**Who and why**
- A rental firm lends machines to contractors who mow road banks, dams and railway slopes. These slopes are too steep to walk or ride on.
- Users change weekly, train for minutes and hit things.

**Product**
- A tracked slope mower with a petrol engine, steered by remote control. 400 a year.

**Goals and targets**
- Cutting width 900 mm.
- Cutting height set from the handset, at least from 60 to 150 mm.
- Mows up, down and across slopes of 40°, and stays put there with the power off.
- At least 2.5 km/h, also uphill.
- Two hours' mowing on one tank.

**Limits**
- For the firm's trailers: at most 1,700 mm long, 1,600 mm wide, 800 mm high and 500 kg.
- The front takes a push of 2,500 N at its middle without lasting damage.
- Works in rain, wet grass and dry dust.

**Must fit**
- The fleet's 608 cc air-cooled engine: 13 kW at 3,600 rpm, vertical shaft of 25.4 mm, foot with four holes on a 254 mm circle.
- Any traction supply runs at 48 V, to suit the depots' chargers.

**Safety**
- Blade tips no faster than 96.5 m/s, the usual limit for mowers.
- Cutter and travel stop when the radio signal is lost or a stop button on the machine is pressed.

**Service**
- Depot fitters change blades, tracks and other wearing parts with hand tools.

**The maker**
- A maker of grounds-care machines with its own welding and assembly shop. Local suppliers cast, mould, forge, stamp, machine, cut, form, coat and make electronics.

The designer's answer:

**What a 40° bank asks for**

I put the mass at 380 kg, but the pieces may add up to about 430 kg, so I work every load at 430.
- Climbing 40°: 430 × 9.81 × sin 40° = 2.71 kN, plus about 0.32 kN of rolling drag (a tenth of the load on the ground).
- Grip: the ground must give at least tan 40° = 0.84.
- Turning on the climb: at a grip of 0.9, scrubbing adds about 0.57 kN to the outer track.
- The lift carries about 120 kg of deck and engine (estimate).

**Decisions**

1. **The deck hangs between the tracks.** It is 1,194 mm long. Ahead of the tracks it would leave them only 506 mm of the 1,700 allowed, far less than their gauge of 1,230. Between them it is 950 wide, with about 30 mm free to each track beyond the skirt screws. The price is that the tracks run outside the cut and flatten grass that the next pass must take.

2. **The cutter is geared down by belts.** A 900 mm cutter on the crankshaft would reach 0.45 × 377 rad/s = 170 m/s. Pulleys of 90 and 160 give 2,025 rpm, or 95 m/s at the tip, at the engine's 3,600. Three XPA belts share the load, through an electromagnetic clutch that also brakes the cutter. At 13 kW that is 4.3 kW each. Their rating at so short a length is still to be checked; if it is lower, the drive needs more belts or larger pulleys.

3. **The engine rides on the deck.** On the frame, its belts would have to follow 139 mm of lift over centres of only 153 mm. So the lift carries the engine too, but the belts stay in line. The engine stand slides in slots, and an M10 screw draws it forward to tension the belts.

4. **The tracks are driven electrically.** Hydrostatic drive would put pumps on the moving deck and pressure hoses across the gap. Here leads cross in a slack loop, and spring-applied brakes hold without power. The nine-tooth sprocket has a pitch radius of 114.6 mm.
   - Climbing: 3.03 kN × 0.1146 / 2 = 174 N m a side. A 4.8 N m motor on a 45:1 planetary reducer gives 200 rated.
   - Turning on the climb: 174 + 65 = 239 N m, against 290 at the driver's limit.
   - Holding: 155 N m a side, against 12 × 45 = 540 from the brake.
   - Speed: 67 rpm × 9 × 80 mm = 0.8 m/s.
   - An alternator of 56 V and 45 A feeds the rail; at the governor's 3,300 rpm it gives about 41 A, or 2.3 kW. A full-speed climb takes about 3 kW, so the four 12 V batteries lend the rest. A full-speed descent gives back about (2.71 − 0.32) kN × 0.8 m/s × 0.8 = 1.5 kW. A resistor burns it, but 1,500 W is also its rating, so long descents are better taken slower. That can't be left to the user: a tilt sensor on the control board lets it hold them to 2.5 km/h, which gives 2.39 kN × 0.69 m/s × 0.8 = 1.3 kW. Half the drag would make it 1.4 kW, so the resistor's heat is to be tested on a long descent.

5. **One spool serves as roller and idler.** Four rollers a side, 320 apart, straddle the track's guide horns. The idler is the same piece in a sliding fork. It draws back 50 mm to fit the track and goes 25 forward to tension it. In reverse at peak torque the track pulls 290 / 0.1146 = 2.5 kN along both runs at the idler, which is 4.8 kN on its axle. Hence two 6204 bearings in each spool.

6. **The frame is a high arch.** Rails of 50 × 3 square tube run 470 mm up, so that the deck can rise between the tracks. Leaning legs reach out to folded 5 mm track beams. On level ground each leg bends under 1.05 kN at 200 mm, which is 27 MPa in its full section. Across 40°, if one track takes all the side push, its two legs bend under 2.71 kN at 470 mm, or about 82 MPa. The notch at the rail, its welds and knocks have yet to be worked out.

7. **Bell cranks lift, rods guide.** An actuator on each side pushes a tie bar that turns two cranks, and links from these carry the deck. Near the top the deck rises 2.2 mm for each millimetre of rod, so 600 N a side needs 1.3 kN of the actuator's 3 kN. Links alone would let the deck trail the cranks by up to 125 mm, so two 25 mm rods slide in self-aligning bushes on the rails. Across a 40° slope each rod bends under 378 N at up to 339 mm, or 84 MPa. Sensors in both actuators keep the sides in step.

8. **The blades swing.** They fold back from a stone. Each pulls about 13 kN (0.82 kg × 0.35 m × 212²), which its bush's 236 mm² spigot takes at 55 MPa; C45 yields in shear at about 175. Side rims and the middle of the rear rim reach 5 mm below the tips. The rear rim's ends stay short, where the cuttings leave under rubber flaps.

9. **A tube takes the knocks in front.** It is 40 × 2.5, on two arms 416 apart. A 2,500 N push at the middle gives 260 N m, or 100 MPa. A hoop with a plate in it guards the engine above.

10. **The stop button works without the controller.** It breaks the common feed of all relay coils. That opens the traction contactor, closes the brakes, brakes the cutter and earths the ignition. On loss of signal the receiver's fail-safe has the control board do the same.

**Making 400 a year**
- Plates, brackets, boxes and rims: laser-cut, and folded or rolled where they aren't flat, as this needs no tools of their own. Bends keep an inside radius of at least the sheet's thickness.
- Frame: sawn and notched tube, welded in a fixture and powder-coated.
- Rollers and sprockets: sand-cast ductile iron. 4,000 spools a year repay a pattern; on these only rims, end faces and bearing seats are machined.
- Roller axles, spindle and pulleys: turned C45.
- Skirts: die-cut rubber.
- Bought: engine, tracks, motors, reducers, brakes, actuators, alternator, clutch, belts, bearings and electrics.

**Leads and hoses**
- Engine leads and fuel hose leave the frame in slack loops and end in grommets on two posts on the deck.
- In the tank a weighted pick-up on a hose follows the fuel to the low end.

**Assembly and service**
1. Weld and coat the frame.
2. Fit forks, the first three rollers a side, gearmotors and sprockets, then the last rollers. Their rims overlap the sprockets' teeth by 10 mm, so a sprocket comes off only after its roller.
3. Build the deck on a bench, with engine, belts and cutter.
4. Raise it into the frame; fit tank, guides, cranks and actuators.
5. Lever the tracks on with the idlers drawn back, then tension them.
6. Fit the control box, batteries, wiring and covers.

Fork bolts go into weld nuts and are worked from above. Belts pass up round the clutch and are laid on through two windows in the engine stand. Each blade comes off with one bolt.

**Check against the brief**

The model below still lacks the tracks' steel spikes, and the control box's filters and splash guards. They hold up its release, and so do the governor's overshoot, the speed on long climbs and the other proofs named below.
- Cut of 900 mm: met as a nominal size; 898 across the blade corners.
- Cutting height: met, 50 to 189 mm; a second row of holes gives 20 to 159.
- 40° slope, drive and holding torque: met for holding and for climbing straight. Turning has to be worked out again with spikes; the drives have torque for it up to a grip of 0.9 × (290 − 174) / 65 = 1.6.
- 40° slope, grip: missed. Handbook values for rubber lie well below the 0.84 that climbing and holding need, so the tracks must get steel spikes. Their number, length and hold in the lugs have to be worked out, and they must pass a test on wet grass; they will scar turf.
- 40° slope, tipping: sideways met, as the centre of mass would have to stand 675 / tan 40° = 804 mm up, counted from the rollers' outer edges. That is above the whole machine. Nose up I estimate 49° with the deck raised, as the centre of mass then lies about 370 ahead of the last rollers and 320 up, and 53° with it low; to be tested. An 80 mm ridge under the front rollers takes 5° of that (80 / 960 = tan 4.8°) and leaves 4°. With the rollers 305 apart it would be 45°, and the ridge would use up all that is spare. A sudden stop while backing down also tips it nose up: this must be calculated with the spikes' grip, and may call for brakes that close more gently.
- 40° slope, engine: its oil supply and its float carburettor must be proved at that tilt before release.
- Speed: met while the batteries help, 2.9 km/h at rated motor speed and 2.5 on long descents. Long climbs drain them, and the alternator alone then gives 2.3 × 0.8 / 3.03 = 0.61 m/s, or 2.2 km/h: a miss. It needs a larger alternator, or proof that the batteries last two hours of climbs and descents.
- Two hours' mowing: the tank holds about 12 litres; to be tested.
- Size: met, 1,540 × 1,430 × 706 mm, or 709 high with the deck raised.
- Mass: met, 380 kg estimated and about 430 at worst.
- Front push: met at the middle, 100 MPa against S235's 235. The same push on the swept ends would bend the tube; the brief asks only for the middle, so I accept that.
- Rain and dust: to be tested. The control box draws cooling air through grilles, its weak spot. They need filters and splash guards, which aren't in the model yet.
- Engine fit and 48 V: met, with four holes on 254, bores of 25.4 and four 12 V batteries in series.
- Tip speed: not yet shown. It is 95.4 m/s as long as the governor never lets the engine pass 3,600 rpm. The margin is 1%, so its setting is checked on each machine. A governor usually overshoots by more when the load drops, so it is set to 3,300 without load, which leaves 9% (3,600 / 3,300 = 1.09). The overshoot is still to be measured, and the setting goes lower if the engine passes 3,600. This costs power: about 13 × 3,300 / 3,600 = 11.9 kW is left.
- Stops: both are built in; stopping times to be tested.
- Hand-tool service: met by the layout; times to be tested.

Two more trade-offs. At a cut of 50 mm the rear rim stands 46 mm up and 99 behind the last roller, round which the track bends at a radius of 115. So it strikes a sudden rise of about 37°, as 46 / (99 − 115 × tan 18.5°) = 0.76; the user raises the deck at the foot of a bank. At the brief's 60 mm it clears 40°: (99 − 115 × tan 20°) × tan 40° = 48, and the rim is 55 up. The alternator takes up to about 3 kW from the cutter on a climb.

design.py (build123d, millimetres) builds the pieces and their assembly, and ends with product, the parts list, where each made piece names the folder of its shop programs. Its other words: bodies: what moves as one, the first standing still; joins: how the copies of a body hold; joints: a tree, each at 0 in the pose drawn; loops: pins that close a linkage; couples: gears, screws, belts and cables; cables: drawn only; order: each copy with the way it comes from, and how far; show: about six seconds of the product at work; yearly: how many are made in a year; spec: the ratings, loads, sizes and flows of such a product; drives: what moves each axis; tools: tool points with their payload. Part 1 of 5:

FILE: design.py
"""Tracked remote-control slope mower, 900 mm cut, 608 cc. Front is -y, its left is +x; the origin is on the floor under the crankshaft."""
import math

from build123d import *


def sin(a):
    return math.sin(math.radians(a))


def cos(a):
    return math.cos(math.radians(a))


def tan(a):
    return math.tan(math.radians(a))


SIDES = (1, -1)  # left, right
UP, DOWN, FORE, AFT = (0, 0, 1), (0, 0, -1), (0, -1, 0), (0, 1, 0)
LOW = (Align.CENTER, Align.CENTER, Align.MIN)
CLEAR = {3: 3.4, 4: 4.5, 5: 5.5, 6: 6.6, 8: 9, 10: 11, 12: 13.5, 16: 17.5}  # clearance holes
PITCH = {3: 0.5, 4: 0.7, 5: 0.8, 6: 1, 8: 1.25, 10: 1.5, 12: 1.75, 16: 2}
BEND_R = {2: 2, 3: 4, 4: 5, 5: 6, 8: 8}  # inside radius by thickness
KEY_W, KEY_H, KEY_IN_SHAFT, KEY_IN_HUB = 8, 7, 4, 3.3  # DIN 6885, for shafts of 22 to 30
WELD_NUT = {8: (14, 6.5, 10.5), 10: (17, 8, 12.5)}  # DIN 929: across flats, height, the hole for its pilot
CLINCH = {3: (4.2, 6.3, 1.5), 4: (5.4, 7.9, 2), 6: (8.7, 11, 4)}  # self-clinching nuts: hole, body, height
SINK = {12: 26.9, 16: 35.8}  # countersinks for ISO 10642

# Tracks and running gear
TRACK_X, TRACK_W, TRACK_T = 615, 200, 16
TRACK_PITCH, TRACK_LINKS = 80, 41
LUG_H, SIPE_X, SIPE_W, SIPE_DEEP = 19, range(28, 96, 10), 1.5, 1.5
LUG_TOP = [(21, 24), (21, 3), (40, 3), (54, -17), (96, -17), (96, -2), (62, -2), (46, 17), (36, 17), (36, 24)]  # across, along
LUG_FOOT = [(17, 31), (17, -5), (36, -5), (50, -25), (99, -25), (99, 7), (66, 7), (51, 25), (42, 25), (42, 31)]
HORN_IN, HORN_OUT, HORN_H, CORE_R = 16, 36, 30, 13
POCKET_L, POCKET_W, POCKET_DEEP = 48, 30, 10  # where a sprocket tooth enters
ROLLER_R, ROLLER_W, ROLLER_RIM, ROLLER_RIM_T = 80, 120, 18, 7
ROLLER_WAIST, ROLLER_BOSS, ROLLER_BORE, ROLLER_WEB = 52, 64, 40, 5
ROLLER_Y = [-415 + 320 * k for k in range(4)]
ROLLER_Z = LUG_H + TRACK_T + ROLLER_R
WHEEL_BEARING = (20, 47, 14)  # 6204
AXLE_TAP, AXLE_TAP_DEEP, AXLE_SPACER_D, AXLE_SPACER_BORE = 12, 24, 28, 20.5
AXLE_D, AXLE_PLAY, WHEEL_FLOAT = 25, 0.4, 0.4  # play of the axle between the cheeks, and of the wheel on its axle
SPROCKET_Y, SPROCKET_Z, SPROCKET_TEETH = 655, 262, 9
SPROCKET_R = SPROCKET_TEETH * TRACK_PITCH / 2 / math.pi - TRACK_T / 2  # to the track's inner face
SPROCKET_W, SPROCKET_WEB, SPROCKET_HUB, SPROCKET_HUB_L, SPROCKET_BORE = 24, 14, 60, 50, 30
CAST_DRAFT = 2
IDLER_Z = 277
CARRIER_Y, CARRIER_Z, CARRIER_R, CARRIER_W, CARRIER_OUT = 25, 318, 50, 28, 78
CARRIER_AXLE_D, CARRIER_TAP_DEEP, CARRIER_SEAT = 25, 18, 58  # the bearing's inner face from the track's middle
CIRCLIP_T, CIRCLIP_GROOVE, CIRCLIP_SLOT = 1.75, 49.5, 1.85  # DIN 472, for a bore of 47
BEAM_W, BEAM_T, BEAM_TOP, BEAM_FRONT, BEAM_REAR, BEAM_LOBE, BEAM_RAKE = 140, 5, 210, -455, 585, 28, (20, 50)  # rake: front, and rear, where it clears the sprocket
FORK_L, FORK_H, FORK_NOSE = 102, 80, 32  # from the axle to the back of the web
SLIDER_L, SLIDER_CAP_T, FOOT_T, FOOT_W, FOOT_R = 299, 5, 6, 116, 8
FOOT_HEAD_L, FOOT_HEAD_TAPER = 20, 50  # ahead of the back of the fork's web, and behind it
FORK_BOLT_X, FORK_BOLT_Y, GUSSET_L = 42, (-350, -250), 70
FORK_TRAVEL = (50, 25)  # back, to lift the track's horns over the idler; forward, to tension it
TENSION_LUG_Y, TENSION_LUG_T, TENSION_SCREW, TENSION_SCREW_L, POST_T = -145, 15, 12, 110, 10

# Frame
TUBE, TUBE_WALL, TUBE_R = 50, 3, 5
RAIL_X, RAIL_Z, RAIL_END = 415, 470, 504
KNEE_Y, NOSE_Y, KNEE_ANGLE = -455, -590, 40
NOSE_X = RAIL_X - (KNEE_Y - NOSE_Y) * tan(KNEE_ANGLE)
RAIL_OUT, RAIL_IN, RAIL_TOP, RAIL_BOTTOM = RAIL_X + TUBE / 2, RAIL_X - TUBE / 2, RAIL_Z + TUBE / 2, RAIL_Z - TUBE / 2
SPARE_HOLES_Y = (-397, -363)  # for attachments
LEG_Y, LEG_LEAN, LEG_START, LEG_LOW = (-430, RAIL_END - TUBE / 2), 19, 6, 146
PAD_T, PAD_L, PAD_Z, PAD_LAP, LEG_CAP_T = 6, 116, (133, 213), 6, 4  # between the legs and the beams
END_PLATE_T, END_PLATE_IN, END_BOLT_X, END_BOLT_PITCH = 8, 345, 364, 26
MOUNT_T, MOUNT_X, MOUNT_IN, MOUNT_REAR = 8, 505, 322, 728  # drive mount
SHELF_T, SHELF_Z, SHELF_TAB_W, SHELF_TAB_H = 4, 362, 42, 34
BOX_LUG_X, BOX_LUG_H, BOX_LUG_T = 318, 30, 4
MOUNT_H = 2 * (SHELF_Z - SHELF_T - SPROCKET_Z)
MOUNT_WINDOWS = ((552, 56), (396, 56), 120)  # y and width in the web, x and width in the wing, height
BUMPER_D, BUMPER_WALL, BUMPER_Y, BUMPER_R = 40, 2.5, -722, 100
BUMPER_KNEE, BUMPER_SWEEP, BUMPER_WING = 545, 45, 185
HOOP_D, HOOP_FOOT, HOOP_H, HOOP_SLOPE = 38, 338, 172, 45
INFILL_T = 3
ARM_X, ARM_W, ARM_H, ARM_WALL, ARM_R = 208, 40, 30, 2, 4

# Deck lift
LIFT_X, CRANK_T = 447, 8
PIVOT_Y = (-265, 270)
PIVOT_D, PIVOT_HEAD, PIVOT_HEAD_T, SLEEVE_D, SLEEVE_L = 16, 30, 4, 25, 54
PIVOT_BUSH = (16, 18, 17, 24, 1)  # bore, outside, length, flange, its thickness
CRANK_UP, CRANK_DOWN, CRANK_BOSS, CRANK_TOP_R, CRANK_TIP_R = 110, 145, 25, 14, 16
CRANK_LEAN, CRANK_DROP = 40, 10  # both arms lean aft from the vertical
TOP_DY, TOP_Z = CRANK_UP * sin(CRANK_LEAN), RAIL_Z + CRANK_UP * cos(CRANK_LEAN)
TIP_DY, TIP_Z = CRANK_DOWN * sin(CRANK_DROP), RAIL_Z - CRANK_DOWN * cos(CRANK_DROP)
HANGER_L, HANGER_W, HANGER_T = 150, 30, 6
HANGER_BUSH_D, HANGER_BUSH_BORE, HANGER_BUSH_FLANGE, HANGER_BUSH_T, HANGER_PLAY = 15, 10.2, 22, 1.5, 0.8
HANGER_X = LIFT_X - CRANK_T / 2 - HANGER_BUSH_T - (HANGER_T + HANGER_PLAY) / 2
HANGER_Z = TIP_Z - math.sqrt(HANGER_L ** 2 - TIP_DY ** 2)
TIE, TIE_WALL, TIE_R, TIE_END, TIE_SLOT_W, TIE_SLOT_L, TIE_HOLE, PIN_D = 25, 3, 4, 15, 9, 64, 10.2, 10
EAR_T, EAR_GAP, EAR_H, EAR_FOOT, EAR_R, EAR_FROM_PIN, EAR_BLOCK_T = 5, 47, 64, 44, 14, 308, 10
EYE_D, EYE_PIN, EYE_PIN_L, EYE_WASHER_T = 12.2, 12, 60, 2.5  # the actuators' eyes, on ISO 7379 shoulder screws
EYE_Y, EYE_Z = PIVOT_Y[0] + TOP_DY + EAR_FROM_PIN, TOP_Z + TIE / 2 + EAR_H
TAIL_Y, TAIL_Z, TOWER_FOOT, TOWER_R, TOWER_KNEE_Z = 417, 655, 70, 16, 506
TOWER_WEB_SPAN, TOWER_WEB_H, TOWER_DRAIN = 62, 21, 5  # over both webs, above the rail, and the gap under each
ACTUATOR_L = math.hypot(TAIL_Y - EYE_Y, TAIL_Z - EYE_Z)
ACTUATOR_SLOPE = math.degrees(math.atan2(TAIL_Z - EYE_Z, TAIL_Y - EYE_Y))
ACTUATOR_ROD, ACTUATOR_TUBE, ACTUATOR_CASE_L, ACTUATOR_NOSE, ACTUATOR_MOTOR = 32, 44, 128, 252, (72, 24, 58, 135)  # motor: along, off the axis, diameter, reach
STROKE, EXTENDED = 100, 12  # as drawn the actuators are out by 12
CRUSH_TUBE_D, CRUSH_TUBE_BORE, CRUSH_TUBE_CHAMFER = 20, 10.5, 2  # keep the M10 bolts from crushing the rails
GUIDE_X, GUIDE_D, GUIDE_TOP, GUIDE_TAP_DEEP = 336, 25, 536, 24
GUIDE_T, GUIDE_H, GUIDE_W, GUIDE_R, GUIDE_BOLT_Y, GUIDE_CHEEK_UP = 5, 54, 124, 34, 45, 5
GUIDE_BUSH = (40, 58, 62, 8, 51)  # flanged linear plain bearing for a 25 shaft: outside, length, flange, its thickness, screw circle
ROD_FOOT_T, ROD_FOOT_L, ROD_FOOT_W, ROD_FOOT_BOLT, ROD_SCREW, ROD_SCREW_L = 15, 120, 60, 40, 12, 30
ROD_SOCKET_D, ROD_SOCKET_L, ROD_SEAT, ROD_SOCKET_PROUD, ROD_SOCKET_ROOM, ROD_FLOAT = 40, 50, 40, 4, 50, 3

# Deck and cutter
DECK_Z, DECK_T, DECK_W, DECK_FRONT, DECK_REAR, FRONT_R, REAR_R = 152, 4, 950, -550, 644, 735, 600
FRONT_ARC, REAR_ARC = [math.degrees(math.asin(DECK_W / 2 / r)) for r in (FRONT_R, REAR_R)]
FRONT_CORNER, REAR_CORNER = DECK_FRONT + FRONT_R * (1 - cos(FRONT_ARC)), DECK_REAR - REAR_R * (1 - cos(REAR_ARC))
RIM_T, FRONT_RIM_H, SIDE_RIM_H = 3, 50, 98  # the side rims reach below the blades, and keep the flaps out of them
SKIRT_T, SKIRT_H, SKIRT_SLIT, BAND_T, BAND_H, SKIRT_SCREW_Z = 4, 100, 2, 2, 30, 133
RIM_SIDE_L = REAR_CORNER - FRONT_CORNER - RIM_T * (cos(FRONT_ARC) + cos(REAR_ARC))
DECK_MID = FRONT_CORNER + RIM_T * cos(FRONT_ARC) + RIM_SIDE_L / 2
RIB_T, RIB_H, RIB_IN, RIB_Y = 5, 40, 170, 56  # under the guide rods' feet
DOUBLER_T, DOUBLER_W, DOUBLER_Y = 8, 430, (104, 226)  # under the spindle, from one foot of the engine stand to the other
FRONT_SCREWS, REAR_SCREWS = [6 * k for k in range(-6, 7)], [11.5 * k for k in range(-4, 5)]  # degrees
ARC_FLAPS = 10  # slit from one strip, they don't overlap
GUARD_ARC = REAR_ARC * 6 / ARC_FLAPS  # behind the middle six flaps the rear rim is as deep as the side rims
SIDE_SCREWS, SIDE_FLAPS = [102 * (k - 3.5) for k in range(8)], 7
DECK_LUG_W, DECK_LUG_STEP = 44, 30  # the upper hole sets the whole range of cut 30 lower
STAND_T, STAND_H, STAND_W, STAND_FOOT, STAND_FRONT, STAND_REAR = 4, 84, 340, 42, -140, 378
STAND_BOLT_X, STAND_BOLT_Y = 194, (-105, sum(DOUBLER_Y) / 2, 350)
STAND_TRAVEL, GUARD_TRAVEL, GENERATOR_TRAVEL = (20, 15), (3, 15), (15, 15)  # slack, to fit the belts; and take-up
STAND_LIP, DRAW_Y, DRAW_H, DRAW_LUG_T, DRAW_SCREW, DRAW_SCREW_L = 35, -180, 24, 10, 10, 70  # the draw screw tensions the cutter belts
WINDOW_Y, WINDOW, WINDOW_BOLTS, STAND_COVER = 75, (170, 48), 190, (212, 60)  # for the hands that lay the belts on
GUARD_T, GUARD_H, GUARD_FOOT, GUARD_BOLT_X, GUARD_GROMMET, GUARD_GROMMET_D = 3, 238, 62, 120, (-130, 192), 20
GUARD_Y, GUARD_BOLT_Y = STAND_REAR + 1, STAND_REAR + 35
CABLE_POST_X, CABLE_POST_Y, CABLE_POST_H, CABLE_POST_T, DECK_GROMMET_X, DECK_GROMMET_D = 250, 300, 80, 3, -112, 12
ENGINE_Z = DECK_Z + STAND_H
ENGINE_PCD, CRANKSHAFT_D, CRANK_KEY, CRANK_KEY_IN_HUB, CRANKSHAFT_END = 254, 25.4, 6.35, 3, 127  # SAE vertical-shaft foot, 1 inch shaft
FAN_Z, SCREEN_R, SCREEN_H, SHROUD_Z = 506, 110, 26, 385
SHROUD_ROWS = [(172, 60, 450, 28), (152, 116, 476, 34), (100, 152, 489, 38), (20, 165, 493, 40), (-70, 156, 493, 40), (-160, 136, 489, 40), (-240, 124, 473, 38), (-295, 118, 447, 34), (-322, 110, 412, 20)]  # y, half width, top, radius
CLEANER_X, CLEANER_Z = 195, 372
CLEANER_ROWS = [(-92, 30, 445, 22), (-110, 44, 466, 26), (-160, 50, 472, 28), (-240, 54, 466, 28), (-295, 52, 448, 26), (-320, 38, 420, 20)]
STARTER_AT, DIPSTICK_AT = (-178, -62), (186, 116)
SILENCER = (-252, -128, -350, -150, 246, 366)
CUTTER_BELTS, CUTTER_BELT_L, CUTTER_DRIVE_D, CUTTER_PULLEY_D, CUTTER_BELT_Z = 3, 707, 90, 160, 183  # XPA
CHARGE_BELT_L, CHARGE_DRIVE_D, CHARGE_PULLEY_D, CHARGE_BELT_Z = 862, 90, 75, 220  # XPZ
XPA, XPZ = (13, 9, 3, 13.8, 15), (10, 8, 2, 11, 12)  # ISO 4183: top width, height, top above the datum, groove depth, groove pitch
GROOVE_ANGLE, CUTTER_RIM, CHARGE_RIM = 36, 50, 18


def belt_centres(length, d1, d2):
    b = length - math.pi * (d1 + d2) / 2
    return (b + math.sqrt(b * b - 2 * (d1 - d2) ** 2)) / 4


SPINDLE_Y = belt_centres(CUTTER_BELT_L, CUTTER_DRIVE_D, CUTTER_PULLEY_D)
GENERATOR_C, GENERATOR_ANGLE = belt_centres(CHARGE_BELT_L, CHARGE_DRIVE_D, CHARGE_PULLEY_D), 106
GENERATOR_AT = (GENERATOR_C * cos(GENERATOR_ANGLE), GENERATOR_C * sin(GENERATOR_ANGLE))
GENERATOR_D, GENERATOR_H, GENERATOR_SHAFT, GENERATOR_PCD, GENERATOR_KEY, GENERATOR_KEY_IN_HUB, GENERATOR_WASHER_T = 140, 125, 17, 110, 5, 2.3, 5
CLUTCH_D, CLUTCH_Z, CLUTCH_BOLT_Z, CLUTCH_HOLE, CLUTCH_ARM = 144, 117, 124, 190, 104  # the belts pass between the clutch and the hole's edge
CUP_T, CUP_W, CUP_H, CUP_FOOT, CUP_Y, CUP_BOLT_X, CUP_BOLT_Y, DRAIN_D = 3, 260, 40, 30, (-98, 96), 145, 70, 8  # shuts the clutch off from the cutter
SPINDLE_BEARING = (30, 62, 16)  # 6206
HOUSING_D, HOUSING_Z, HOUSING_L, HOUSING_FLANGE, HOUSING_FLANGE_T, HOUSING_PCD, HOUSING_BORE = 80, 102, 66, 120, 16, 100, 54
SPINDLE_COLLAR, SPINDLE_COLLAR_T, SPINDLE_TAP_DEEP, HUB_L, PULLEY_SPACER_T = 38, 4, 24, 26, 2
SPINDLE_HEX, SPINDLE_END_D = 26, 29.5  # across the flats that drive hub and pulley, and over their corners
CUT_D, BLADE_PIVOT, BLADE_T, BLADE_W, BLADE_DROOP, BLADE_WING, BLADE_BEVEL = 900, 245, 6, 70, 4, 25, 30
BAR_T, BAR_W, HUB_D, BLADE_PLAY, BLADE_BOLT, BLADE_BOLT_L = 10, 104, 60, 0.4, 16, 40
BLADE_BUSH_D, BLADE_BUSH_BORE, BLADE_BUSH_FLANGE, BLADE_BUSH_T, BLADE_SPIGOT = 36, 16.5, 54, 6, 24
END_WASHER_D, END_WASHER_T, END_TAP = 44, 8, 10

# Track drives
REDUCER, REDUCER_L, REDUCER_NOSE, REDUCER_PCD, REDUCER_RATIO = 115, 66, 96, 130, 45  # the first stage lies in the body, the second in the nose
MOTOR, MOTOR_L, MOTOR_SHAFT, MOTOR_PCD, MOTOR_SPIGOT, MOTOR_SPIGOT_L = 110, 128, 19, 130, 95, 3
BRAKE_D, BRAKE_L, BRAKE_PCD, BRAKE_BORE = 103, 42.8, 90, 14
REDUCER_X = MOUNT_X - MOUNT_T
MOTOR_X = REDUCER_X - REDUCER_L
BRAKE_X = MOTOR_X - MOTOR_L
DRIVE_RATED, DRIVE_PEAK, DRIVE_SPEED = 200, 290, 400  # N m at 35 A and at the driver's limit of 50 A; degrees a second
RESISTOR, RESISTOR_Y, RESISTOR_BOLTS, RESISTOR_FOOT = (400, 70, 45), 635, 424, 3  # hangs in the open air under the shelf, away from batteries and tank

# Control box and tank
SHEET = 2
BOX_W, BOX_FRONT, BOX_REAR, BOX_TOP, BOX_RIDGE, BOX_SLOPE = 902, RAIL_END + END_PLATE_T, 730, 655, 623, 45
BOX_EAVE = BOX_TOP - (BOX_REAR - BOX_RIDGE) * tan(BOX_SLOPE)
BOX_FLOOR, BOX_SEAM, BOX_LIP, BOX_PROUD, COVER_LIP = SHELF_Z + SHEET, 400, 426, 2, 18
COVER_SCREW_X, COVER_SCREW_Z = (-428, 0, 428), 413
LEDGE_W, COVER_SEAL_T, COVER_SEAL_GAP = 10, 3, 2  # under the cover's ends
BOX_DRAINS = [(s * 440, 712) for s in SIDES]
AERIAL_AT, AERIAL_STUD, AERIAL_OFF, AERIAL_H = (-350, 600), 8, 18, 104  # its upper half stands clear of the box
GRILLE_X, GRILLE_Z, FAN, FAN_T, FAN_PITCH = 156, 472, 80, 25, 71.5
GRILLE_BARS = ["|:|", "||:", "|||", ":||", ":|:", "::|", ":::", "|::"]  # whole and parted slots of each eighth, from the middle outward
CONTROLS = {"gauge": (-15, 44, 30), "start": (-125, 22, 40), "stop": (-197, 22, 43), "lamp": (-299, 16, 30), "switch": (-401, 16, 26)}  # x, thread, depth
PANEL_PLAY, SOCKET_DEEP = 0.3, 24
VENT_AT, VENT, VENT_SCREWS, VENT_T, SOCKET_AT, SOCKET_D = (592, 490), 104, 90, 1, (585, 586), 19
PANEL_LEG_IN, PANEL_LEG_OUT, PANEL_ARCH, PANEL_FOOT, PANEL_SCREW_X, PANEL_SCREW_DZ = 322, 432, 346, 198, 345, 45
GROMMET_D, WALL_GROMMETS, FLOOR_GROMMETS = 30, [(-396, 398), (-354, 398), (-385, 600), (385, 600)], [(415, SPROCKET_Y), (-264, SPROCKET_Y)]
TANK_W, TANK_FRONT, TANK_REAR, TANK_BOTTOM, TANK_TOP = 646, 398, 506, 455, 640
FILLER_X, FILLER_D, FILLER_BORE, FILLER_H, FILLER_PITCH, CAP_D = 243, 48, 40, 30, 2, 68
OUTLET_X, OUTLET_D, OUTLET_H, OUTLET_THREAD, OUTLET_PITCH, PICK_UP_D = 215, 34, 14, 22, 1.5, 18
TANK_TAB_T, TANK_TAB_W, TANK_BOLT_X, TANK_BOLT_Y = 4, 94, 405, (420, 484)
TANK_DOUBLER, TANK_GUSSET, TANK_GUSSET_PITCH = (100, 80), (57, 34), 84
RIVET_NUT_HOLE, RIVET_NUT_HEAD_T, SEAL_T = 9, 1.5, 1.5
TANK_TAB_Z, PICK_UP_X = RAIL_TOP + RIVET_NUT_HEAD_T, 0

# Inside the box
BATTERY, BATTERY_Y, BATTERY_X = (181, 77, 167), 563, [-224 + 191 * k for k in range(4)]
CLAMP_Y, CLAMP_W, CLAMP_H, LOCATOR_T = 580, 40, 14, 3
CLAMP_BOLT_X = [(BATTERY_X[k] + BATTERY_X[k + 1]) / 2 for k in (0, 2)]
STARTER_BATTERY, STARTER_BATTERY_AT, STRAP_T, STRAP_W, STRAP_BOLTS = (150, 87, 145), (-365, 658), 5, 26, 52
FUSE_HOLDER, FUSE_SCREW_Y = (18, 44, 26), 29
BACKPLATE_X, BACKPLATE_Y, BACKPLATE_H = (-236, 390), (608, 722), 18
BACKPLATE_Z, UNIT_Y = BOX_FLOOR + BACKPLATE_H, 660
UNITS = {"breaker": (-212, (36, 76, 72), (0, 88)), "regulator": (-154, (64, 90, 42), (52, 76)), "contactor": (-90, (46, 66, 66), (0, 54)),
         "driver": (32, (180, 88, 54), (168, 60)), "relays": (166, (72, 88, 44), (0, 76))}  # x, size, screw pitches
BOARD_X, BOARD, BOARD_HOLES, BOARD_T, BOARD_LIFT = 272, (120, 84), (110, 74), 1.6, 8
BOARD_PLUGS = {"supply": (-50, -18), "relays": (-50, 14), "driver": (-22, -34), "panel": (19, -34), "stop": (37, -34), "receiver": (52, 14), "fans": (-20, 34), "engine": (20.5, 34), "lift": (52, -7)}
TERMINAL_INSET, TERMINAL_EDGE, TERMINAL_H = 24, 14, 8
RECEIVER_X, RECEIVER = 362, (27, 47, 15)


def track_wheels(idler_y):
    """Centres and pitch radii, in the order in which the track meets them."""
    wheels = [(ROLLER_Y[0], ROLLER_Z, ROLLER_R), (ROLLER_Y[-1], ROLLER_Z, ROLLER_R), (SPROCKET_Y, SPROCKET_Z, SPROCKET_R), (CARRIER_Y, CARRIER_Z, CARRIER_R), (idler_y, IDLER_Z, ROLLER_R)]
    return [(y, z, r + TRACK_T / 2) for y, z, r in wheels]


def wrap(wheels):
    """A band round wheels (y, z, r): for each, the angles at which it comes and leaves, and the free run after it."""
    leave, runs = [], []
    for (y, z, r), (v, w, s) in zip(wheels, wheels[1:] + wheels[:1]):
        d = math.hypot(v - y, w - z)
        leave.append(math.degrees(math.atan2(w - z, v - y) - math.acos((r - s) / d)))
        runs.append(math.sqrt(d * d - (r - s) ** 2))
    return [(*wheel, leave[k - 1], leave[k - 1] + (leave[k] - leave[k - 1]) % 360, runs[k]) for k, wheel in enumerate(wheels)]


IDLER_Y = -600
for _ in range(12):  # the idler stands where the track is taut
    IDLER_Y += (sum(r * math.radians(b - a) + run for _y, _z, r, a, b, run in wrap(track_wheels(IDLER_Y))) - TRACK_LINKS * TRACK_PITCH) / 2
TRACK_PATH = wrap(track_wheels(IDLER_Y))
SLIDER_Y, SLIDER_Z = IDLER_Y + FORK_L, BEAM_TOP + FOOT_T + TUBE / 2
SLIDER_END = SLIDER_Y + SLIDER_L + SLIDER_CAP_T


def at(x, y, z, way=UP, across=None):
    """A place whose z points along way."""
    return Plane((x, y, z), across or ((0, 1, 0) if way[0] else (1, 0, 0)), way).location


def on_side(s, x, y, z, way=1):
    """A place on side s whose z points outward (way 1) or inward, and whose y points up."""
    return at(s * x, y, z, (s * way, 0, 0), (0, s * way, 0))


def corners(dx, dy):
    return sorted({(i * dx / 2 + 0, j * dy / 2 + 0) for i in SIDES for j in SIDES})


def ring_of(d, count, start=45):
    return [(d / 2 * cos(start + 360 * k / count), d / 2 * sin(start + 360 * k / count)) for k in range(count)]


def slots(spots, travel, width, turn=90):
    """Slots along y (or turned) that reach the first travel back from each spot, and the second on."""
    back, on = travel
    with BuildSketch() as cuts:
        with Locations([(x + (on - back) / 2 * cos(turn), y + (on - back) / 2 * sin(turn)) for x, y in spots]):
            SlotCenterToCenter(back + on, width, rotation=turn)
    return cuts.sketch


def band_round(wheels):
    """The face inside a taut band round circles (x, y, r), given anticlockwise."""
    path, edges = wrap(wheels), []
    spot = lambda w, a: (w[0] + w[2] * cos(a), w[1] + w[2] * sin(a))
    for w, after in zip(path, path[1:] + path[:1]):
        edges += [Edge.make_three_point_arc(spot(w, w[3]), spot(w, (w[3] + w[4]) / 2), spot(w, w[4])), Edge.make_line(spot(w, w[4]), spot(after, after[3]))]
    return Face(Wire(edges))


def outline(points):
    """A face through corners (x, y) or (x, y, radius)."""
    edges, ends = [], []
    for k, p in enumerate(points):
        here = Vector(p[:2])
        a, b = (Vector(points[k - 1][:2]) - here).normalized(), (Vector(points[(k + 1) % len(points)][:2]) - here).normalized()
        r, half = p[2] if len(p) > 2 else 0, a.get_angle(b) / 2
        ends.append((here + a * r / tan(half), here + b * r / tan(half)) if r else (here, here))
        if r:
            edges.append(Edge.make_three_point_arc(ends[-1][0], here + (a + b).normalized() * (r / sin(half) - r), ends[-1][1]))
    edges += [Edge.make_line(p[1], q[0]) for p, q in zip(ends, ends[1:] + ends[:1]) if (p[1] - q[0]).length > 1e-6]
    face = Face(Wire.combine(edges)[0])
    return face if face.normal_at().Z > 0 else -face


def folded(points, t, r=None):
    """The section of a sheet of thickness t whose middle follows points, with bends of inside radius r."""
    r, p = r or BEND_R[t], [Vector(q) for q in points]
    ways = [(b - a).normalized() for a, b in zip(p, p[1:])]
    skins = []
    for side in SIDES:
        skin = []
        for q, a, b in zip(p, ways[:1] + ways, ways + ways[-1:]):
            spot = q + Vector(-a.Y - b.Y, a.X + b.X) * (side * t / 2 / (1 + a.dot(b)))
            skin.append((spot.X, spot.Y, 0 if a is b else r if a.cross(b).Z * side > 0 else r + t))
        skins += skin[::side]
    return outline(skins)


def tongue(foot, x, y, r, z0=0):
    """A face that tapers from a foot of that width on the line y = z0 to a round end of radius r about (x, y)."""
    spots = []
    for s in SIDES:
        a = math.atan2(z0 - y, s * foot / 2 - x) + s * math.acos(r / math.hypot(s * foot / 2 - x, z0 - y))
        spots.append((x + r * math.cos(a), y + r * math.sin(a)))
    return Face(Wire([Edge.make_line((-foot / 2, z0), (foot / 2, z0)), Edge.make_line((foot / 2, z0), spots[0]), Edge.make_three_point_arc(spots[0], (x, y + r), spots[1]), Edge.make_line(spots[1], (-foot / 2, z0))]))


def turned(profile):
    """A solid of revolution about z, from corners (radius, z) or (radius, z, fillet)."""
    with BuildPart() as part:
        with BuildSketch(Plane.XZ):
            add(outline(profile))
        revolve(axis=Axis.Z)
    return part.part


def rounds(spots, d, low, high):
    """Upright round bars from z = low to high."""
    return [Solid.make_cylinder(d / 2, high - low, Plane((x, y, low))) for x, y in spots]


def block(x0, x1, y0, y1, z0, z1):
    return Solid.make_box(x1 - x0, y1 - y0, z1 - z0, Plane((x0, y0, z0)))


def hexagon(flats, low, high):
    """An upright hexagonal bar with a corner on +x."""
    with BuildPart() as bar:
        with BuildSketch(Plane.XY.offset(low)):
            RegularPolygon(flats / 2, 6, major_radius=False)
        extrude(amount=high - low)
    return bar.part


def box_tube(w, h, wall, r, start, end, mitres=(0, 0)):
    """Rectangular tube along x, w wide in y. A mitre moves its end by tan(mitre) times y."""
    with BuildPart() as tube:
        with BuildSketch(Plane.YZ.offset(start - w)):
            RectangleRounded(w, h, r)
            RectangleRounded(w - 2 * wall, h - 2 * wall, r - wall, mode=Mode.SUBTRACT)
        extrude(amount=end - start + 2 * w)
        split(bisect_by=Plane((start, 0, 0), z_dir=(cos(mitres[0]), -sin(mitres[0]), 0)))
        split(bisect_by=Plane((end, 0, 0), z_dir=(-cos(mitres[1]), sin(mitres[1]), 0)))
    return tube.part


def tapped_hole(d, deep, z, way):
    """A blind thread that enters at height z and runs along way (1 or -1), with the drill's run-out and point."""
    core, more = (d - PITCH[d]) / 2, deep + 3 * PITCH[d]
    return turned([(0, z), (d / 2, z), (d / 2, z + way * deep), (core, z + way * deep), (core, z + way * more), (0, z + way * (more + core / tan(59)))])


def keyway(bore, width, deep, low, high):
    return block(0, bore / 2 + deep, -width / 2, width / 2, low, high)


def keyseat(d, width, deep, length, z):
    """A round-ended seat on the +x side of a shaft along z."""
    with BuildPart() as seat:
        with BuildSketch(Plane.YZ.offset(d / 2 - deep)):
            with Locations((0, z)):
                SlotOverall(length, width, rotation=90)
        extrude(amount=width)
    return seat.part


# ---------------------------------------------------------------- Frame

RAIL_CROSS_HOLES = [(y, SLEEVE_D) for y in PIVOT_Y] + [(s * GUIDE_BOLT_Y, CRUSH_TUBE_D) for s in SIDES]


def make_rail():
    """Its x is the machine's y. Holes go through both walls, so that one rail turned over is the other."""
    with BuildPart() as rail:
        add(box_tube(TUBE, TUBE, TUBE_WALL, TUBE_R, KNEE_Y, RAIL_END, (KNEE_ANGLE / 2, 0)))
        with BuildSketch(Plane.XZ):
            for y, d in RAIL_CROSS_HOLES:
                with Locations((y, 0)):
                    Circle(d / 2)
        extrude(amount=TUBE, both=True, mode=Mode.SUBTRACT)
        add(rounds([(y, 0) for y in SPARE_HOLES_Y], CLEAR[10], -TUBE, TUBE) + rounds([(y, RAIL_X - TANK_BOLT_X) for y in TANK_BOLT_Y], RIVET_NUT_HOLE, -TUBE, TUBE), mode=Mode.SUBTRACT)
    return rail.part


CORNER_L = (KNEE_Y - NOSE_Y) / cos(KNEE_ANGLE)
CORNER_MITRES, NOSE_MITRES = ((90 - KNEE_ANGLE) / 2, -KNEE_ANGLE / 2), ((90 - KNEE_ANGLE) / 2, -(90 - KNEE_ANGLE) / 2)


def make_corner_tube():
    return box_tube(TUBE, TUBE, TUBE_WALL, TUBE_R, 0, CORNER_L, CORNER_MITRES)


def make_nose_tube():
    return box_tube(TUBE, TUBE, TUBE_WALL, TUBE_R, -NOSE_X, NOSE_X, NOSE_MITRES)


def on_leg(x, z):
    """A point of the machine's cross-section in the leg's coordinates: down along it, and outward across it."""
    dx, dz = x - RAIL_OUT, z - RAIL_TOP
    return dx * sin(LEG_LEAN) - dz * cos(LEG_LEAN), dx * cos(LEG_LEAN) + dz * sin(LEG_LEAN) + TUBE / 2


LEG_NOTCH = [on_leg(RAIL_OUT, RAIL_TOP + 10), (*on_leg(RAIL_OUT, RAIL_BOTTOM), TUBE_R), on_leg(RAIL_IN - 10, RAIL_BOTTOM), on_leg(RAIL_IN - 10, RAIL_TOP + 10)]
PAD_X = TRACK_X - BEAM_W / 2 - PAD_T
LEG_FOOT = [on_leg(PAD_X + dx, z) for dx, z in ((0, BEAM_TOP + 10), (0, ROLLER_Z), (TUBE, ROLLER_Z), (TUBE, BEAM_TOP + 10))]
LEG_END = (RAIL_TOP - LEG_LOW - TUBE / 2 * sin(LEG_LEAN)) / cos(LEG_LEAN)
LEG_HEEL = RAIL_OUT + (RAIL_TOP - LEG_LOW) * tan(LEG_LEAN) - TUBE / cos(LEG_LEAN)


def make_leg():
    with BuildPart() as leg:
        add(box_tube(TUBE, TUBE, TUBE_WALL, TUBE_R, LEG_START, LEG_END, (0, LEG_LEAN)))
        with BuildSketch():
            add([outline(LEG_NOTCH), outline(LEG_FOOT)])  # for the rail, and for the pad
        extrude(amount=TUBE, both=True, mode=Mode.SUBTRACT)
    return leg.part


def make_leg_pad():
    """Takes all walls of a leg, where the beam's end is raked away, and spreads their load along its cheek."""
    with BuildPart() as pad:
        with BuildSketch():
            RectangleRounded(PAD_L, PAD_Z[1] - PAD_Z[0], PAD_LAP, align=(Align.CENTER, Align.MIN))
        extrude(amount=PAD_T)
    return pad.part


def make_leg_cap():
    """Shuts a leg's lower end, and ties its inner wall to the pad at x = 0."""
    reach, half = math.floor(PAD_X - LEG_HEEL - 1), (TUBE - TUBE_WALL) / 2
    with BuildPart() as cap:
        with BuildSketch():
            add(outline([(0, -half), (0, half), (-reach, half, TUBE_R - 1), (-reach, -half, TUBE_R - 1)]))
            with Locations((-reach / 2, 0)):
                Circle(5 / 2, mode=Mode.SUBTRACT)  # drain
        extrude(amount=LEG_CAP_T)
    return cap.part


def make_track_beam():
    """In the machine's y and z, about the track's middle."""
    half, low = (BEAM_W - BEAM_T) / 2, ROLLER_Z - BEAM_LOBE
    with BuildPart() as beam:
        with BuildSketch(Plane.XZ.offset(-BEAM_REAR)):
            add(folded([(-half, low), (-half, BEAM_TOP - BEAM_T / 2), (half, BEAM_TOP - BEAM_T / 2), (half, low)], BEAM_T))
        extrude(amount=BEAM_REAR - BEAM_FRONT)
        with BuildSketch(Plane.YZ):
            for a, b in zip(ROLLER_Y, ROLLER_Y[1:]):  # scallops let the cuttings out
                with BuildLine():
                    arch = ThreePointArc((a + BEAM_LOBE, low), ((a + b) / 2, ROLLER_Z + 8), (b - BEAM_LOBE, low))
                    Polyline(arch @ 1, (b - BEAM_LOBE, 0), (a + BEAM_LOBE, 0), arch @ 0)
                make_face()
            for y, s, rake in zip((BEAM_FRONT, BEAM_REAR), SIDES, BEAM_RAKE):  # raked ends
                add(outline([(y, ROLLER_Z + BEAM_LOBE), (y + s * rake, BEAM_TOP - 3 * BEAM_T), (y + s * rake, BEAM_TOP), (y, BEAM_TOP)]))
            with Locations([(y, ROLLER_Z) for y in ROLLER_Y]):
                Circle(CLEAR[AXLE_TAP] / 2)
        extrude(amount=BEAM_W, both=True, mode=Mode.SUBTRACT)
        add(rounds([(s * FORK_BOLT_X, y) for s in SIDES for y in FORK_BOLT_Y], WELD_NUT[10][2], BEAM_TOP - BEAM_T, BEAM_TOP), mode=Mode.SUBTRACT)
    return beam.part


def make_drive_mount():
    """In the machine's x and y, about the height of the sprocket's axis; turned over it serves the other side."""
    web, wing, high = MOUNT_WINDOWS
    with BuildPart() as mount:
        with BuildSketch():
            add(folded([(MOUNT_X - MOUNT_T / 2, RAIL_END), (MOUNT_X - MOUNT_T / 2, MOUNT_REAR - MOUNT_T / 2), (MOUNT_IN, MOUNT_REAR - MOUNT_T / 2)], MOUNT_T))
        extrude(amount=MOUNT_H / 2, both=True)
        with BuildSketch(Plane.YZ.offset(MOUNT_X)):
            with Locations((SPROCKET_Y, 0)):
                Circle(REDUCER_NOSE / 2 + 0.25)
                with Locations(ring_of(REDUCER_PCD, 4)):
                    Circle(CLEAR[10] / 2)
            with Locations((web[0], 0)):
                SlotOverall(high, web[1], rotation=90)
        extrude(amount=-MOUNT_T, mode=Mode.SUBTRACT)
        with BuildSketch(Plane.XZ.offset(-MOUNT_REAR)):
            with Locations([(PANEL_SCREW_X, s * PANEL_SCREW_DZ) for s in SIDES]):
                Circle(8 / 2)
            with Locations((wing[0], 0)):
                SlotOverall(high, wing[1], rotation=90)
        extrude(amount=MOUNT_T, mode=Mode.SUBTRACT)
    return mount.part


BATTERY_BOLTS = [(x, CLAMP_Y) for x in CLAMP_BOLT_X] + [(STARTER_BATTERY_AT[0], STARTER_BATTERY_AT[1] + s * STRAP_BOLTS) for s in SIDES]
RESISTOR_NUTS = [(s * RESISTOR_BOLTS / 2, RESISTOR_Y) for s in SIDES]


def make_shelf():
    """Ties the two drive mounts together and carries the control box. Its top is z = 0."""
    tab, relief = MOUNT_X - SHELF_TAB_W, MOUNT_REAR - SHELF_T - BEND_R[SHELF_T] - SHELF_T
    with BuildPart() as shelf:
        with BuildSketch(Plane.YZ):
            add(folded([(RAIL_END, -SHELF_T / 2), (MOUNT_REAR - SHELF_T / 2, -SHELF_T / 2), (MOUNT_REAR - SHELF_T / 2, SHELF_TAB_H)], SHELF_T))
        extrude(amount=MOUNT_X, both=True)
        add(block(-tab, tab, relief, MOUNT_REAR, -SHELF_T, SHELF_TAB_H), mode=Mode.SUBTRACT)
        add(block(-tab + 2 * SHELF_T, tab - 2 * SHELF_T, relief, MOUNT_REAR, -SHELF_T, 0))
        with BuildSketch(Plane.XZ.offset(-MOUNT_REAR)):
            with Locations([(s * (tab + SHELF_TAB_W / 2), SHELF_TAB_H - 13) for s in SIDES]):
                Circle(CLEAR[10] / 2)  # lashing eyes
        extrude(amount=SHELF_T, mode=Mode.SUBTRACT)
        add(rounds(BATTERY_BOLTS, CLEAR[8], -SHELF_T, 0) + rounds(FLOOR_GROMMETS, GROMMET_D + 12, -SHELF_T, 0), mode=Mode.SUBTRACT)
        add(rounds(RESISTOR_NUTS, WELD_NUT[8][2], -SHELF_T, 0) + rounds(BOX_DRAINS, DRAIN_D + 2, -SHELF_T, 0), mode=Mode.SUBTRACT)
    return shelf.part


def make_rail_end_plate():
    with BuildPart() as plate:
        with BuildSketch():
            add(outline([(END_PLATE_IN, -TUBE / 2, 6), (RAIL_OUT, -TUBE / 2, TUBE_R), (RAIL_OUT, TUBE / 2, TUBE_R), (END_PLATE_IN, TUBE / 2, 6)]))
            with Locations([(END_BOLT_X, s * END_BOLT_PITCH / 2) for s in SIDES]):
                Circle(8 / 2, mode=Mode.SUBTRACT)
        extrude(amount=END_PLATE_T)
    return plate.part


def round_tube(d, points):
    with BuildPart() as tube:
        with BuildLine() as path:
            FilletPolyline(*points, radius=BUMPER_R)
        with BuildSketch(Plane(points[0], z_dir=Vector(points[1]) - Vector(points[0]))):
            Circle(d / 2)
            Circle(d / 2 - BUMPER_WALL, mode=Mode.SUBTRACT)
        sweep(path=path.line)
    return tube.part


BUMPER_END = (BUMPER_KNEE + BUMPER_WING * cos(BUMPER_SWEEP), BUMPER_WING * sin(BUMPER_SWEEP))
BUMPER_PATH = [(-BUMPER_END[0], BUMPER_END[1], 0), (-BUMPER_KNEE, 0, 0), (BUMPER_KNEE, 0, 0), (*BUMPER_END, 0)]
HOOP_SHOULDER = HOOP_FOOT - HOOP_H / tan(HOOP_SLOPE)
HOOP_PATH = [(-HOOP_FOOT, 0, 0), (-HOOP_SHOULDER, 0, HOOP_H), (HOOP_SHOULDER, 0, HOOP_H), (HOOP_FOOT, 0, 0)]


def make_bumper_tube():
    return round_tube(BUMPER_D, BUMPER_PATH)


def make_bumper_hoop():
    with BuildPart() as hoop:
        add(round_tube(HOOP_D, HOOP_PATH))
        Cylinder(BUMPER_D / 2 + 0.02, 2 * BUMPER_KNEE, rotation=(0, 90, 0), mode=Mode.SUBTRACT)  # coped to the bumper tube
    return hoop.part


def make_bumper_infill():
    inset, low = HOOP_D / 2 + 0.1, BUMPER_D / 2
    foot, top = HOOP_FOOT - inset / sin(HOOP_SLOPE) - low / tan(HOOP_SLOPE), HOOP_SHOULDER - inset * tan(HOOP_SLOPE / 2)
    with BuildPart() as infill:
        with BuildSketch():
            add(outline([(-foot, low, 2), (foot, low, 2), (top, HOOP_H - inset, BUMPER_R - inset), (-top, HOOP_H - inset, BUMPER_R - inset)]))
        extrude(amount=INFILL_T)
    return infill.part


ARM_START, ARM_END = 12, NOSE_Y - TUBE / 2 - BUMPER_Y


def make_bumper_arm():
    """Along x from the bumper tube's axis, which is z."""
    with BuildPart() as arm:
        add(box_tube(ARM_H, ARM_W, ARM_WALL, ARM_R, ARM_START, ARM_END))
        Cylinder(BUMPER_D / 2, 2 * ARM_W, mode=Mode.SUBTRACT)
    return arm.part


# ---------------------------------------------------------------- Running gear


def track_spot(s):
    """The point of the pitch line at length s, and the angle of its outward normal."""
    s %= TRACK_LINKS * TRACK_PITCH
    for y, z, r, a, b, run in TRACK_PATH:
        arc = r * math.radians(b - a)
        if s <= arc + run + 1e-6:
            angle, on = (a + math.degrees(s / r), 0) if s < arc else (b, s - arc)
            return y + r * cos(angle) - on * sin(angle), z + r * sin(angle) + on * cos(angle), angle
        s -= arc + run


TRACK_PHASE = sum(r * math.radians(b - a) + run for _y, _z, r, a, b, run in TRACK_PATH[:2]) + 30  # to a core that lies on the sprocket, with no lug tipped below the floor at the end rollers
SPROCKET_TURN = track_spot(TRACK_PHASE)[2]

def make_track():
    """Rubber on steel cords, with a forged core and two guide horns at each pitch."""
    def link(s):
        y, z, a = track_spot(s)
        return at(0, y, z, (0, cos(a), sin(a)), (1, 0, 0))

    with BuildPart() as lug:
        for z, shape in ((TRACK_T / 2 - 5, LUG_FOOT), (TRACK_T / 2 + LUG_H, LUG_TOP)):
            with BuildSketch(Plane.XY.offset(z)):
                Polygon(*shape, align=None)
        loft(ruled=True)
        with Locations([(x, 0, TRACK_T / 2 + LUG_H) for x in SIPE_X]):
            Box(SIPE_W, TRACK_PITCH, 2 * SIPE_DEEP, mode=Mode.SUBTRACT)
    with BuildPart() as core:
        with BuildSketch(Plane.XZ):
            for s in SIDES:
                add(outline([(s * HORN_IN, 0), (s * HORN_OUT, 0), (s * (HORN_OUT - 9), -TRACK_T / 2 - HORN_H), (s * (HORN_IN + 2), -TRACK_T / 2 - HORN_H)]))
            add(outline([(-HORN_IN - 2, 0), (HORN_IN + 2, 0), (HORN_IN + 2, -TRACK_T / 2 - CORE_R), (-HORN_IN - 2, -TRACK_T / 2 - CORE_R)]))
        extrude(amount=CORE_R, both=True)
        with BuildSketch(Plane.YZ):
            add(outline([(-CORE_R, 0), (CORE_R, 0), (4, -TRACK_T / 2 - HORN_H), (-4, -TRACK_T / 2 - HORN_H)]))
        extrude(amount=HORN_OUT, both=True, mode=Mode.INTERSECT)
    pocket = block(-POCKET_W / 2, POCKET_W / 2, -POCKET_L / 2, POCKET_L / 2, -TRACK_T, POCKET_DEEP - TRACK_T / 2)
    loop = lambda out: band_round([(y, z, r + out) for y, z, r, *_ in TRACK_PATH])
    links = [link(TRACK_PHASE + k * TRACK_PITCH) for k in range(TRACK_LINKS)]
    with BuildPart() as track:
        with BuildSketch(Plane.YZ):
            add(loop(TRACK_T / 2))
            add(loop(-TRACK_T / 2), mode=Mode.SUBTRACT)
        extrude(amount=TRACK_W / 2, both=True)
        with BuildSketch(Plane.YZ.offset(HORN_IN - 3), Plane.YZ.offset(-HORN_IN)):  # two grooves edge the centre band
            add(loop(TRACK_T))
            add(loop(TRACK_T / 2 - 2), mode=Mode.SUBTRACT)
        extrude(amount=3, mode=Mode.SUBTRACT)
        add([link(TRACK_PHASE + (k + 0.5) * TRACK_PITCH) * pocket for k in range(TRACK_LINKS)], mode=Mode.SUBTRACT)
        add([place * shape for place in links for shape in (core.part, lug.part, Rot(0, 0, 180) * lug.part)])
    return track.part


def roller_profile(stock=0):
    """One half of the spool, from its middle outward; with stock, as it is cast."""
    end, inner, rim = ROLLER_W / 2 + stock, ROLLER_W / 2 - ROLLER_RIM, ROLLER_R - ROLLER_RIM_T
    edge = [(ROLLER_R + stock + 0.6, inner), (ROLLER_R + stock, end, 2)] if stock else [(ROLLER_R, inner), (ROLLER_R, end - 3), (ROLLER_R - 3, end)]
    return [(ROLLER_WAIST / 2, inner - 3, 6), *edge, (rim, end), (rim - 2, inner + ROLLER_WEB, 3), (ROLLER_BOSS / 2 + 1, inner + ROLLER_WEB, 3), (ROLLER_BOSS / 2, end)]


WHEEL_SEAT, WHEEL_JOURNAL, CARRIER_JOURNAL = WHEEL_BEARING[1] - 0.02, WHEEL_BEARING[0] - 0.02, WHEEL_BEARING[0] + 0.01  # N7; g6, as the outer ring turns; k5


def make_roller():
    """Bottom roller and idler: a spool whose flanges straddle the track's horns."""
    end, floor = ROLLER_W / 2, ROLLER_W / 2 - WHEEL_BEARING[2]
    half = roller_profile() + [(WHEEL_SEAT / 2 + 1, end), (WHEEL_SEAT / 2, end - 1), (WHEEL_SEAT / 2, floor), (ROLLER_BORE / 2, floor)]
    return turned(half + [(p[0], -p[1], *p[2:]) for p in half[::-1]])


AXLE_L, AXLE_CHAMFER = BEAM_W - 2 * BEAM_T - AXLE_PLAY, 0.8
AXLE_SPACER_L, AXLE_SHOULDER = (AXLE_L - WHEEL_FLOAT - ROLLER_W) / 2, (ROLLER_W - WHEEL_FLOAT) / 2 - WHEEL_BEARING[2]


def make_roller_axle(stock=0):
    """The bolts clamp it alone: the inner rings slide on, and lie free between its shoulders and the spacers."""
    with BuildPart() as axle:
        Cylinder(WHEEL_JOURNAL / 2 + stock, AXLE_L)
        chamfer(axle.edges().filter_by(GeomType.CIRCLE), AXLE_CHAMFER)
        Cylinder(AXLE_D / 2, 2 * AXLE_SHOULDER)
        add([tapped_hole(AXLE_TAP, AXLE_TAP_DEEP, s * AXLE_L / 2, -s) for s in SIDES], mode=Mode.SUBTRACT)
    return axle.part


def sleeve(bore, d, length):
    with BuildPart() as part:
        with BuildSketch():
            Circle(d / 2)
            Circle(bore / 2, mode=Mode.SUBTRACT)
        extrude(amount=length)
    return part.part


def make_axle_spacer():
    return sleeve(AXLE_SPACER_BORE, AXLE_SPACER_D, AXLE_SPACER_L)


def sprocket_blank(stock=0):
    """The casting, with a gap between two teeth on +x."""
    tip, root, step = SPROCKET_R + POCKET_DEEP - 2.5, SPROCKET_R - CORE_R - 0.05, 360 / SPROCKET_TEETH
    gap = [(tip * cos(13), -tip * sin(13), 5), (root, -11.5, 5), (root, 11.5, 5), (tip * cos(13), tip * sin(13), 5)]
    teeth = [(x * cos(step * k) - y * sin(step * k), x * sin(step * k) + y * cos(step * k), r) for k in range(SPROCKET_TEETH) for x, y, r in gap]
    hub, web, rim = SPROCKET_HUB / 2, SPROCKET_WEB / 2, root - 12
    with BuildPart() as half:
        with BuildSketch():
            add(outline(teeth))
        extrude(amount=SPROCKET_W / 2, taper=CAST_DRAFT)
        add(turned([(hub + 1, SPROCKET_W), (hub + 1, web, 3), (rim - 2, web, 3), (rim, SPROCKET_W)]), mode=Mode.SUBTRACT)
        add(turned([(0, 0), (hub + 1.5, 0), (hub + 1.5, web), (hub, SPROCKET_HUB_L / 2 + stock), (0, SPROCKET_HUB_L / 2 + stock)]))
        with BuildSketch():
            with PolarLocations((hub + rim) / 2 + 1, SPROCKET_TEETH, step / 2):
                SlotOverall(32, 18)
        extrude(amount=SPROCKET_W / 2, taper=-CAST_DRAFT, mode=Mode.SUBTRACT)
        mirror(about=Plane.XY)
    return half.part


def make_sprocket():
    end, r = SPROCKET_HUB_L / 2, SPROCKET_BORE / 2 + 0.01
    with BuildPart() as sprocket:
        add(sprocket_blank())
        add(turned([(0, -end), (r + 1, -end), (r, 1 - end), (r, end - 1), (r + 1, end), (0, end)]), mode=Mode.SUBTRACT)
        add(keyway(SPROCKET_BORE, KEY_W, KEY_IN_HUB, -end, end), mode=Mode.SUBTRACT)
    return sprocket.part


def make_end_washer():
    return sleeve(CLEAR[END_TAP], END_WASHER_D, END_WASHER_T)


def make_idler_fork():
    """The idler's axle is y = 0; z = 0 is the top of the slide's foot."""
    half, back, axle, r = (BEAM_W - BEAM_T) / 2, FORK_L - BEAM_T / 2, IDLER_Z - BEAM_TOP - FOOT_T, BEAM_T + BEND_R[BEAM_T]
    cheek = Plane((0, FORK_L, FORK_H / 2), (0, 0, 1), (1, 0, 0))
    with BuildPart() as fork:
        with BuildSketch():
            add(folded([(-half, -FORK_NOSE), (-half, back), (half, back), (half, -FORK_NOSE)], BEAM_T))
        extrude(amount=axle + FORK_NOSE)
        with BuildSketch(cheek):
            Rectangle(FORK_H, 2 * r)
            add(tongue(FORK_H, axle - FORK_H / 2, FORK_L, FORK_NOSE, r))
            with Locations((axle - FORK_H / 2, FORK_L)):
                Circle(CLEAR[AXLE_TAP] / 2, mode=Mode.SUBTRACT)
            with Locations((8, FORK_L / 2)):
                SlotOverall(40, 28, rotation=90, mode=Mode.SUBTRACT)
        extrude(amount=BEAM_W, both=True, mode=Mode.INTERSECT)
    return fork.part


def make_fork_gusset():
    """Lies on the slide, and takes the track's pull from the whole width of the fork's web."""
    half = [(FOOT_W / 2, 0), (FOOT_W / 2, 12, 4), (TUBE / 2 - 2 * TUBE_R, GUSSET_L, 4)]
    with BuildPart() as gusset:
        with BuildSketch():
            add(outline(half + [(-p[0], *p[1:]) for p in half[::-1]]))
        extrude(amount=BEAM_T)
    return gusset.part


def make_fork_slide():
    return box_tube(TUBE, TUBE, TUBE_WALL, TUBE_R, 0, SLIDER_L)


def make_slide_cap():
    with BuildPart() as cap:
        with BuildSketch():
            RectangleRounded(TUBE - TUBE_WALL, TUBE - TUBE_WALL, TUBE_R - 1)
            with Locations((0, -TUBE / 2 + 10)):
                Circle(5 / 2, mode=Mode.SUBTRACT)  # drain
        extrude(amount=SLIDER_CAP_T)
    return cap.part


def make_slide_foot():
    """Its head is as wide as the fork, and holds the lower edge of the fork's web."""
    half = [(FOOT_W / 2, SLIDER_END), (FOOT_W / 2, SLIDER_Y + FOOT_HEAD_TAPER), (BEAM_W / 2, SLIDER_Y), (BEAM_W / 2, SLIDER_Y - FOOT_HEAD_L)]
    with BuildPart() as foot:
        with BuildSketch():
            add(outline([(x, y, FOOT_R) for x, y in half] + [(-x, y, FOOT_R) for x, y in half[::-1]]))
            add(slots([(s * FORK_BOLT_X, y) for s in SIDES for y in FORK_BOLT_Y], FORK_TRAVEL, CLEAR[10]), mode=Mode.SUBTRACT)
        extrude(amount=FOOT_T)
    return foot.part


def lug_plate(foot, holes, d, r, t):
    """A tapered lug that stands on y = 0, with holes at those heights."""
    with BuildPart() as lug:
        with BuildSketch():
            add(tongue(foot, 0, holes[-1], r))
            with Locations([(0, h) for h in holes]):
                Circle(d / 2, mode=Mode.SUBTRACT)
        extrude(amount=t)
    return lug.part


def make_tension_lug():
    return lug_plate(64, [SLIDER_Z - BEAM_TOP], TENSION_SCREW, 18, TENSION_LUG_T)


def make_box_lug():
    return lug_plate(36, [BOX_LUG_H], CLEAR[8], 13, BOX_LUG_T)


def make_carrier_post():
    return lug_plate(80, [CARRIER_Z - BEAM_TOP], CARRIER_AXLE_D + 0.3, 23, POST_T)


CARRIER_AXLE_END = CARRIER_SEAT + WHEEL_BEARING[2] - 0.5


def make_carrier_axle():
    with BuildPart() as axle:
        Cylinder(CARRIER_JOURNAL / 2, 2 * CARRIER_AXLE_END)
        chamfer(axle.edges().filter_by(GeomType.CIRCLE), AXLE_CHAMFER)
        Cylinder(CARRIER_AXLE_D / 2, 2 * CARRIER_SEAT)
        add([tapped_hole(8, CARRIER_TAP_DEEP, s * CARRIER_AXLE_END, -s) for s in SIDES], mode=Mode.SUBTRACT)
    return axle.part


CARRIER_BORE = WHEEL_BEARING[1] - 0.1  # nylon takes a tighter seat, and a circlip for when it has crept
CIRCLIP_DEEP = CARRIER_OUT - CARRIER_SEAT - WHEEL_BEARING[2]


def make_carrier_wheel():
    """Its outer face is z = 0."""
    floor, seat, groove = CARRIER_SEAT - CARRIER_OUT, CARRIER_BORE / 2, CIRCLIP_GROOVE / 2
    return turned([(ROLLER_BORE / 2, -CARRIER_W), (CARRIER_R, -CARRIER_W, 6), (CARRIER_R, 0, 6), (seat + 0.5, 0), (seat, -0.5),
                   (seat, CIRCLIP_SLOT - CIRCLIP_DEEP), (groove, CIRCLIP_SLOT - CIRCLIP_DEEP), (groove, -CIRCLIP_DEEP), (seat, -CIRCLIP_DEEP), (seat, floor), (ROLLER_BORE / 2, floor)])


# ---------------------------------------------------------------- Deck lift


def make_pivot_sleeve():
    with BuildPart() as part:
        Cylinder(SLEEVE_D / 2 - 0.05, SLEEVE_L)
        chamfer(part.edges().filter_by(GeomType.CIRCLE), 0.5)
        Cylinder(PIVOT_BUSH[1] / 2, SLEEVE_L, mode=Mode.SUBTRACT)
    return part.part


PIVOT_CLIP = CRANK_T + SLEEVE_L + 2 * PIVOT_BUSH[4] + 3 + 2  # from the head to the R-clip
PIVOT_L, PIVOT_CROSS_HOLE = PIVOT_CLIP + 8, 3.7


def make_pivot_pin():
    """Pressed into its crank; z = 0 is under the head."""
    press, run = PIVOT_D / 2 + 0.02, PIVOT_D / 2 - 0.025
    with BuildPart() as pin:
        add(turned([(0, PIVOT_HEAD_T), (PIVOT_HEAD / 2 - 1, PIVOT_HEAD_T), (PIVOT_HEAD / 2, PIVOT_HEAD_T - 1), (PIVOT_HEAD / 2, 0), (press, 0), (press, 1 - CRANK_T), (run, -CRANK_T), (run, 1 - PIVOT_L), (run - 1, -PIVOT_L), (0, -PIVOT_L)]))
        with Locations((0, 0, -PIVOT_CLIP)):
            Cylinder(PIVOT_CROSS_HOLE / 2, PIVOT_HEAD, rotation=(90, 0, 0), mode=Mode.SUBTRACT)
    return pin.part


CRANK_TOP, CRANK_TIP = (TOP_DY, TOP_Z - RAIL_Z), (TIP_DY, TIP_Z - RAIL_Z)


def make_bell_crank():
    with BuildPart() as crank:
        with BuildSketch():
            add(band_round([(0, 0, CRANK_BOSS), (*CRANK_TOP, CRANK_TOP_R)]))
            add(band_round([(0, 0, CRANK_BOSS), (*CRANK_TIP, CRANK_TIP_R)]))
            for spot, d in (((0, 0), PIVOT_D), (CRANK_TOP, PIN_D + 0.3), (CRANK_TIP, CLEAR[10])):
                with Locations(spot):
                    Circle(d / 2, mode=Mode.SUBTRACT)
        extrude(amount=CRANK_T)
    return crank.part


def make_hanger():
    with BuildPart() as hanger:
        with BuildSketch():
            SlotCenterToCenter(HANGER_L, HANGER_W)
            with GridLocations(HANGER_L, 0, 2, 1):
                Circle(HANGER_BUSH_D / 2 + 0.15, mode=Mode.SUBTRACT)
        extrude(amount=HANGER_T)
    return hanger.part


HANGER_BUSH_L = HANGER_BUSH_T + HANGER_T + HANGER_PLAY


def make_hanger_bush():
    # The bolt clamps it, and the hanger swings on it
    bore, r = HANGER_BUSH_BORE / 2, HANGER_BUSH_D / 2
    return turned([(bore, 0), (HANGER_BUSH_FLANGE / 2, 0), (HANGER_BUSH_FLANGE / 2, HANGER_BUSH_T), (r, HANGER_BUSH_T), (r, HANGER_BUSH_L - 0.4), (r - 0.4, HANGER_BUSH_L), (bore, HANGER_BUSH_L)])
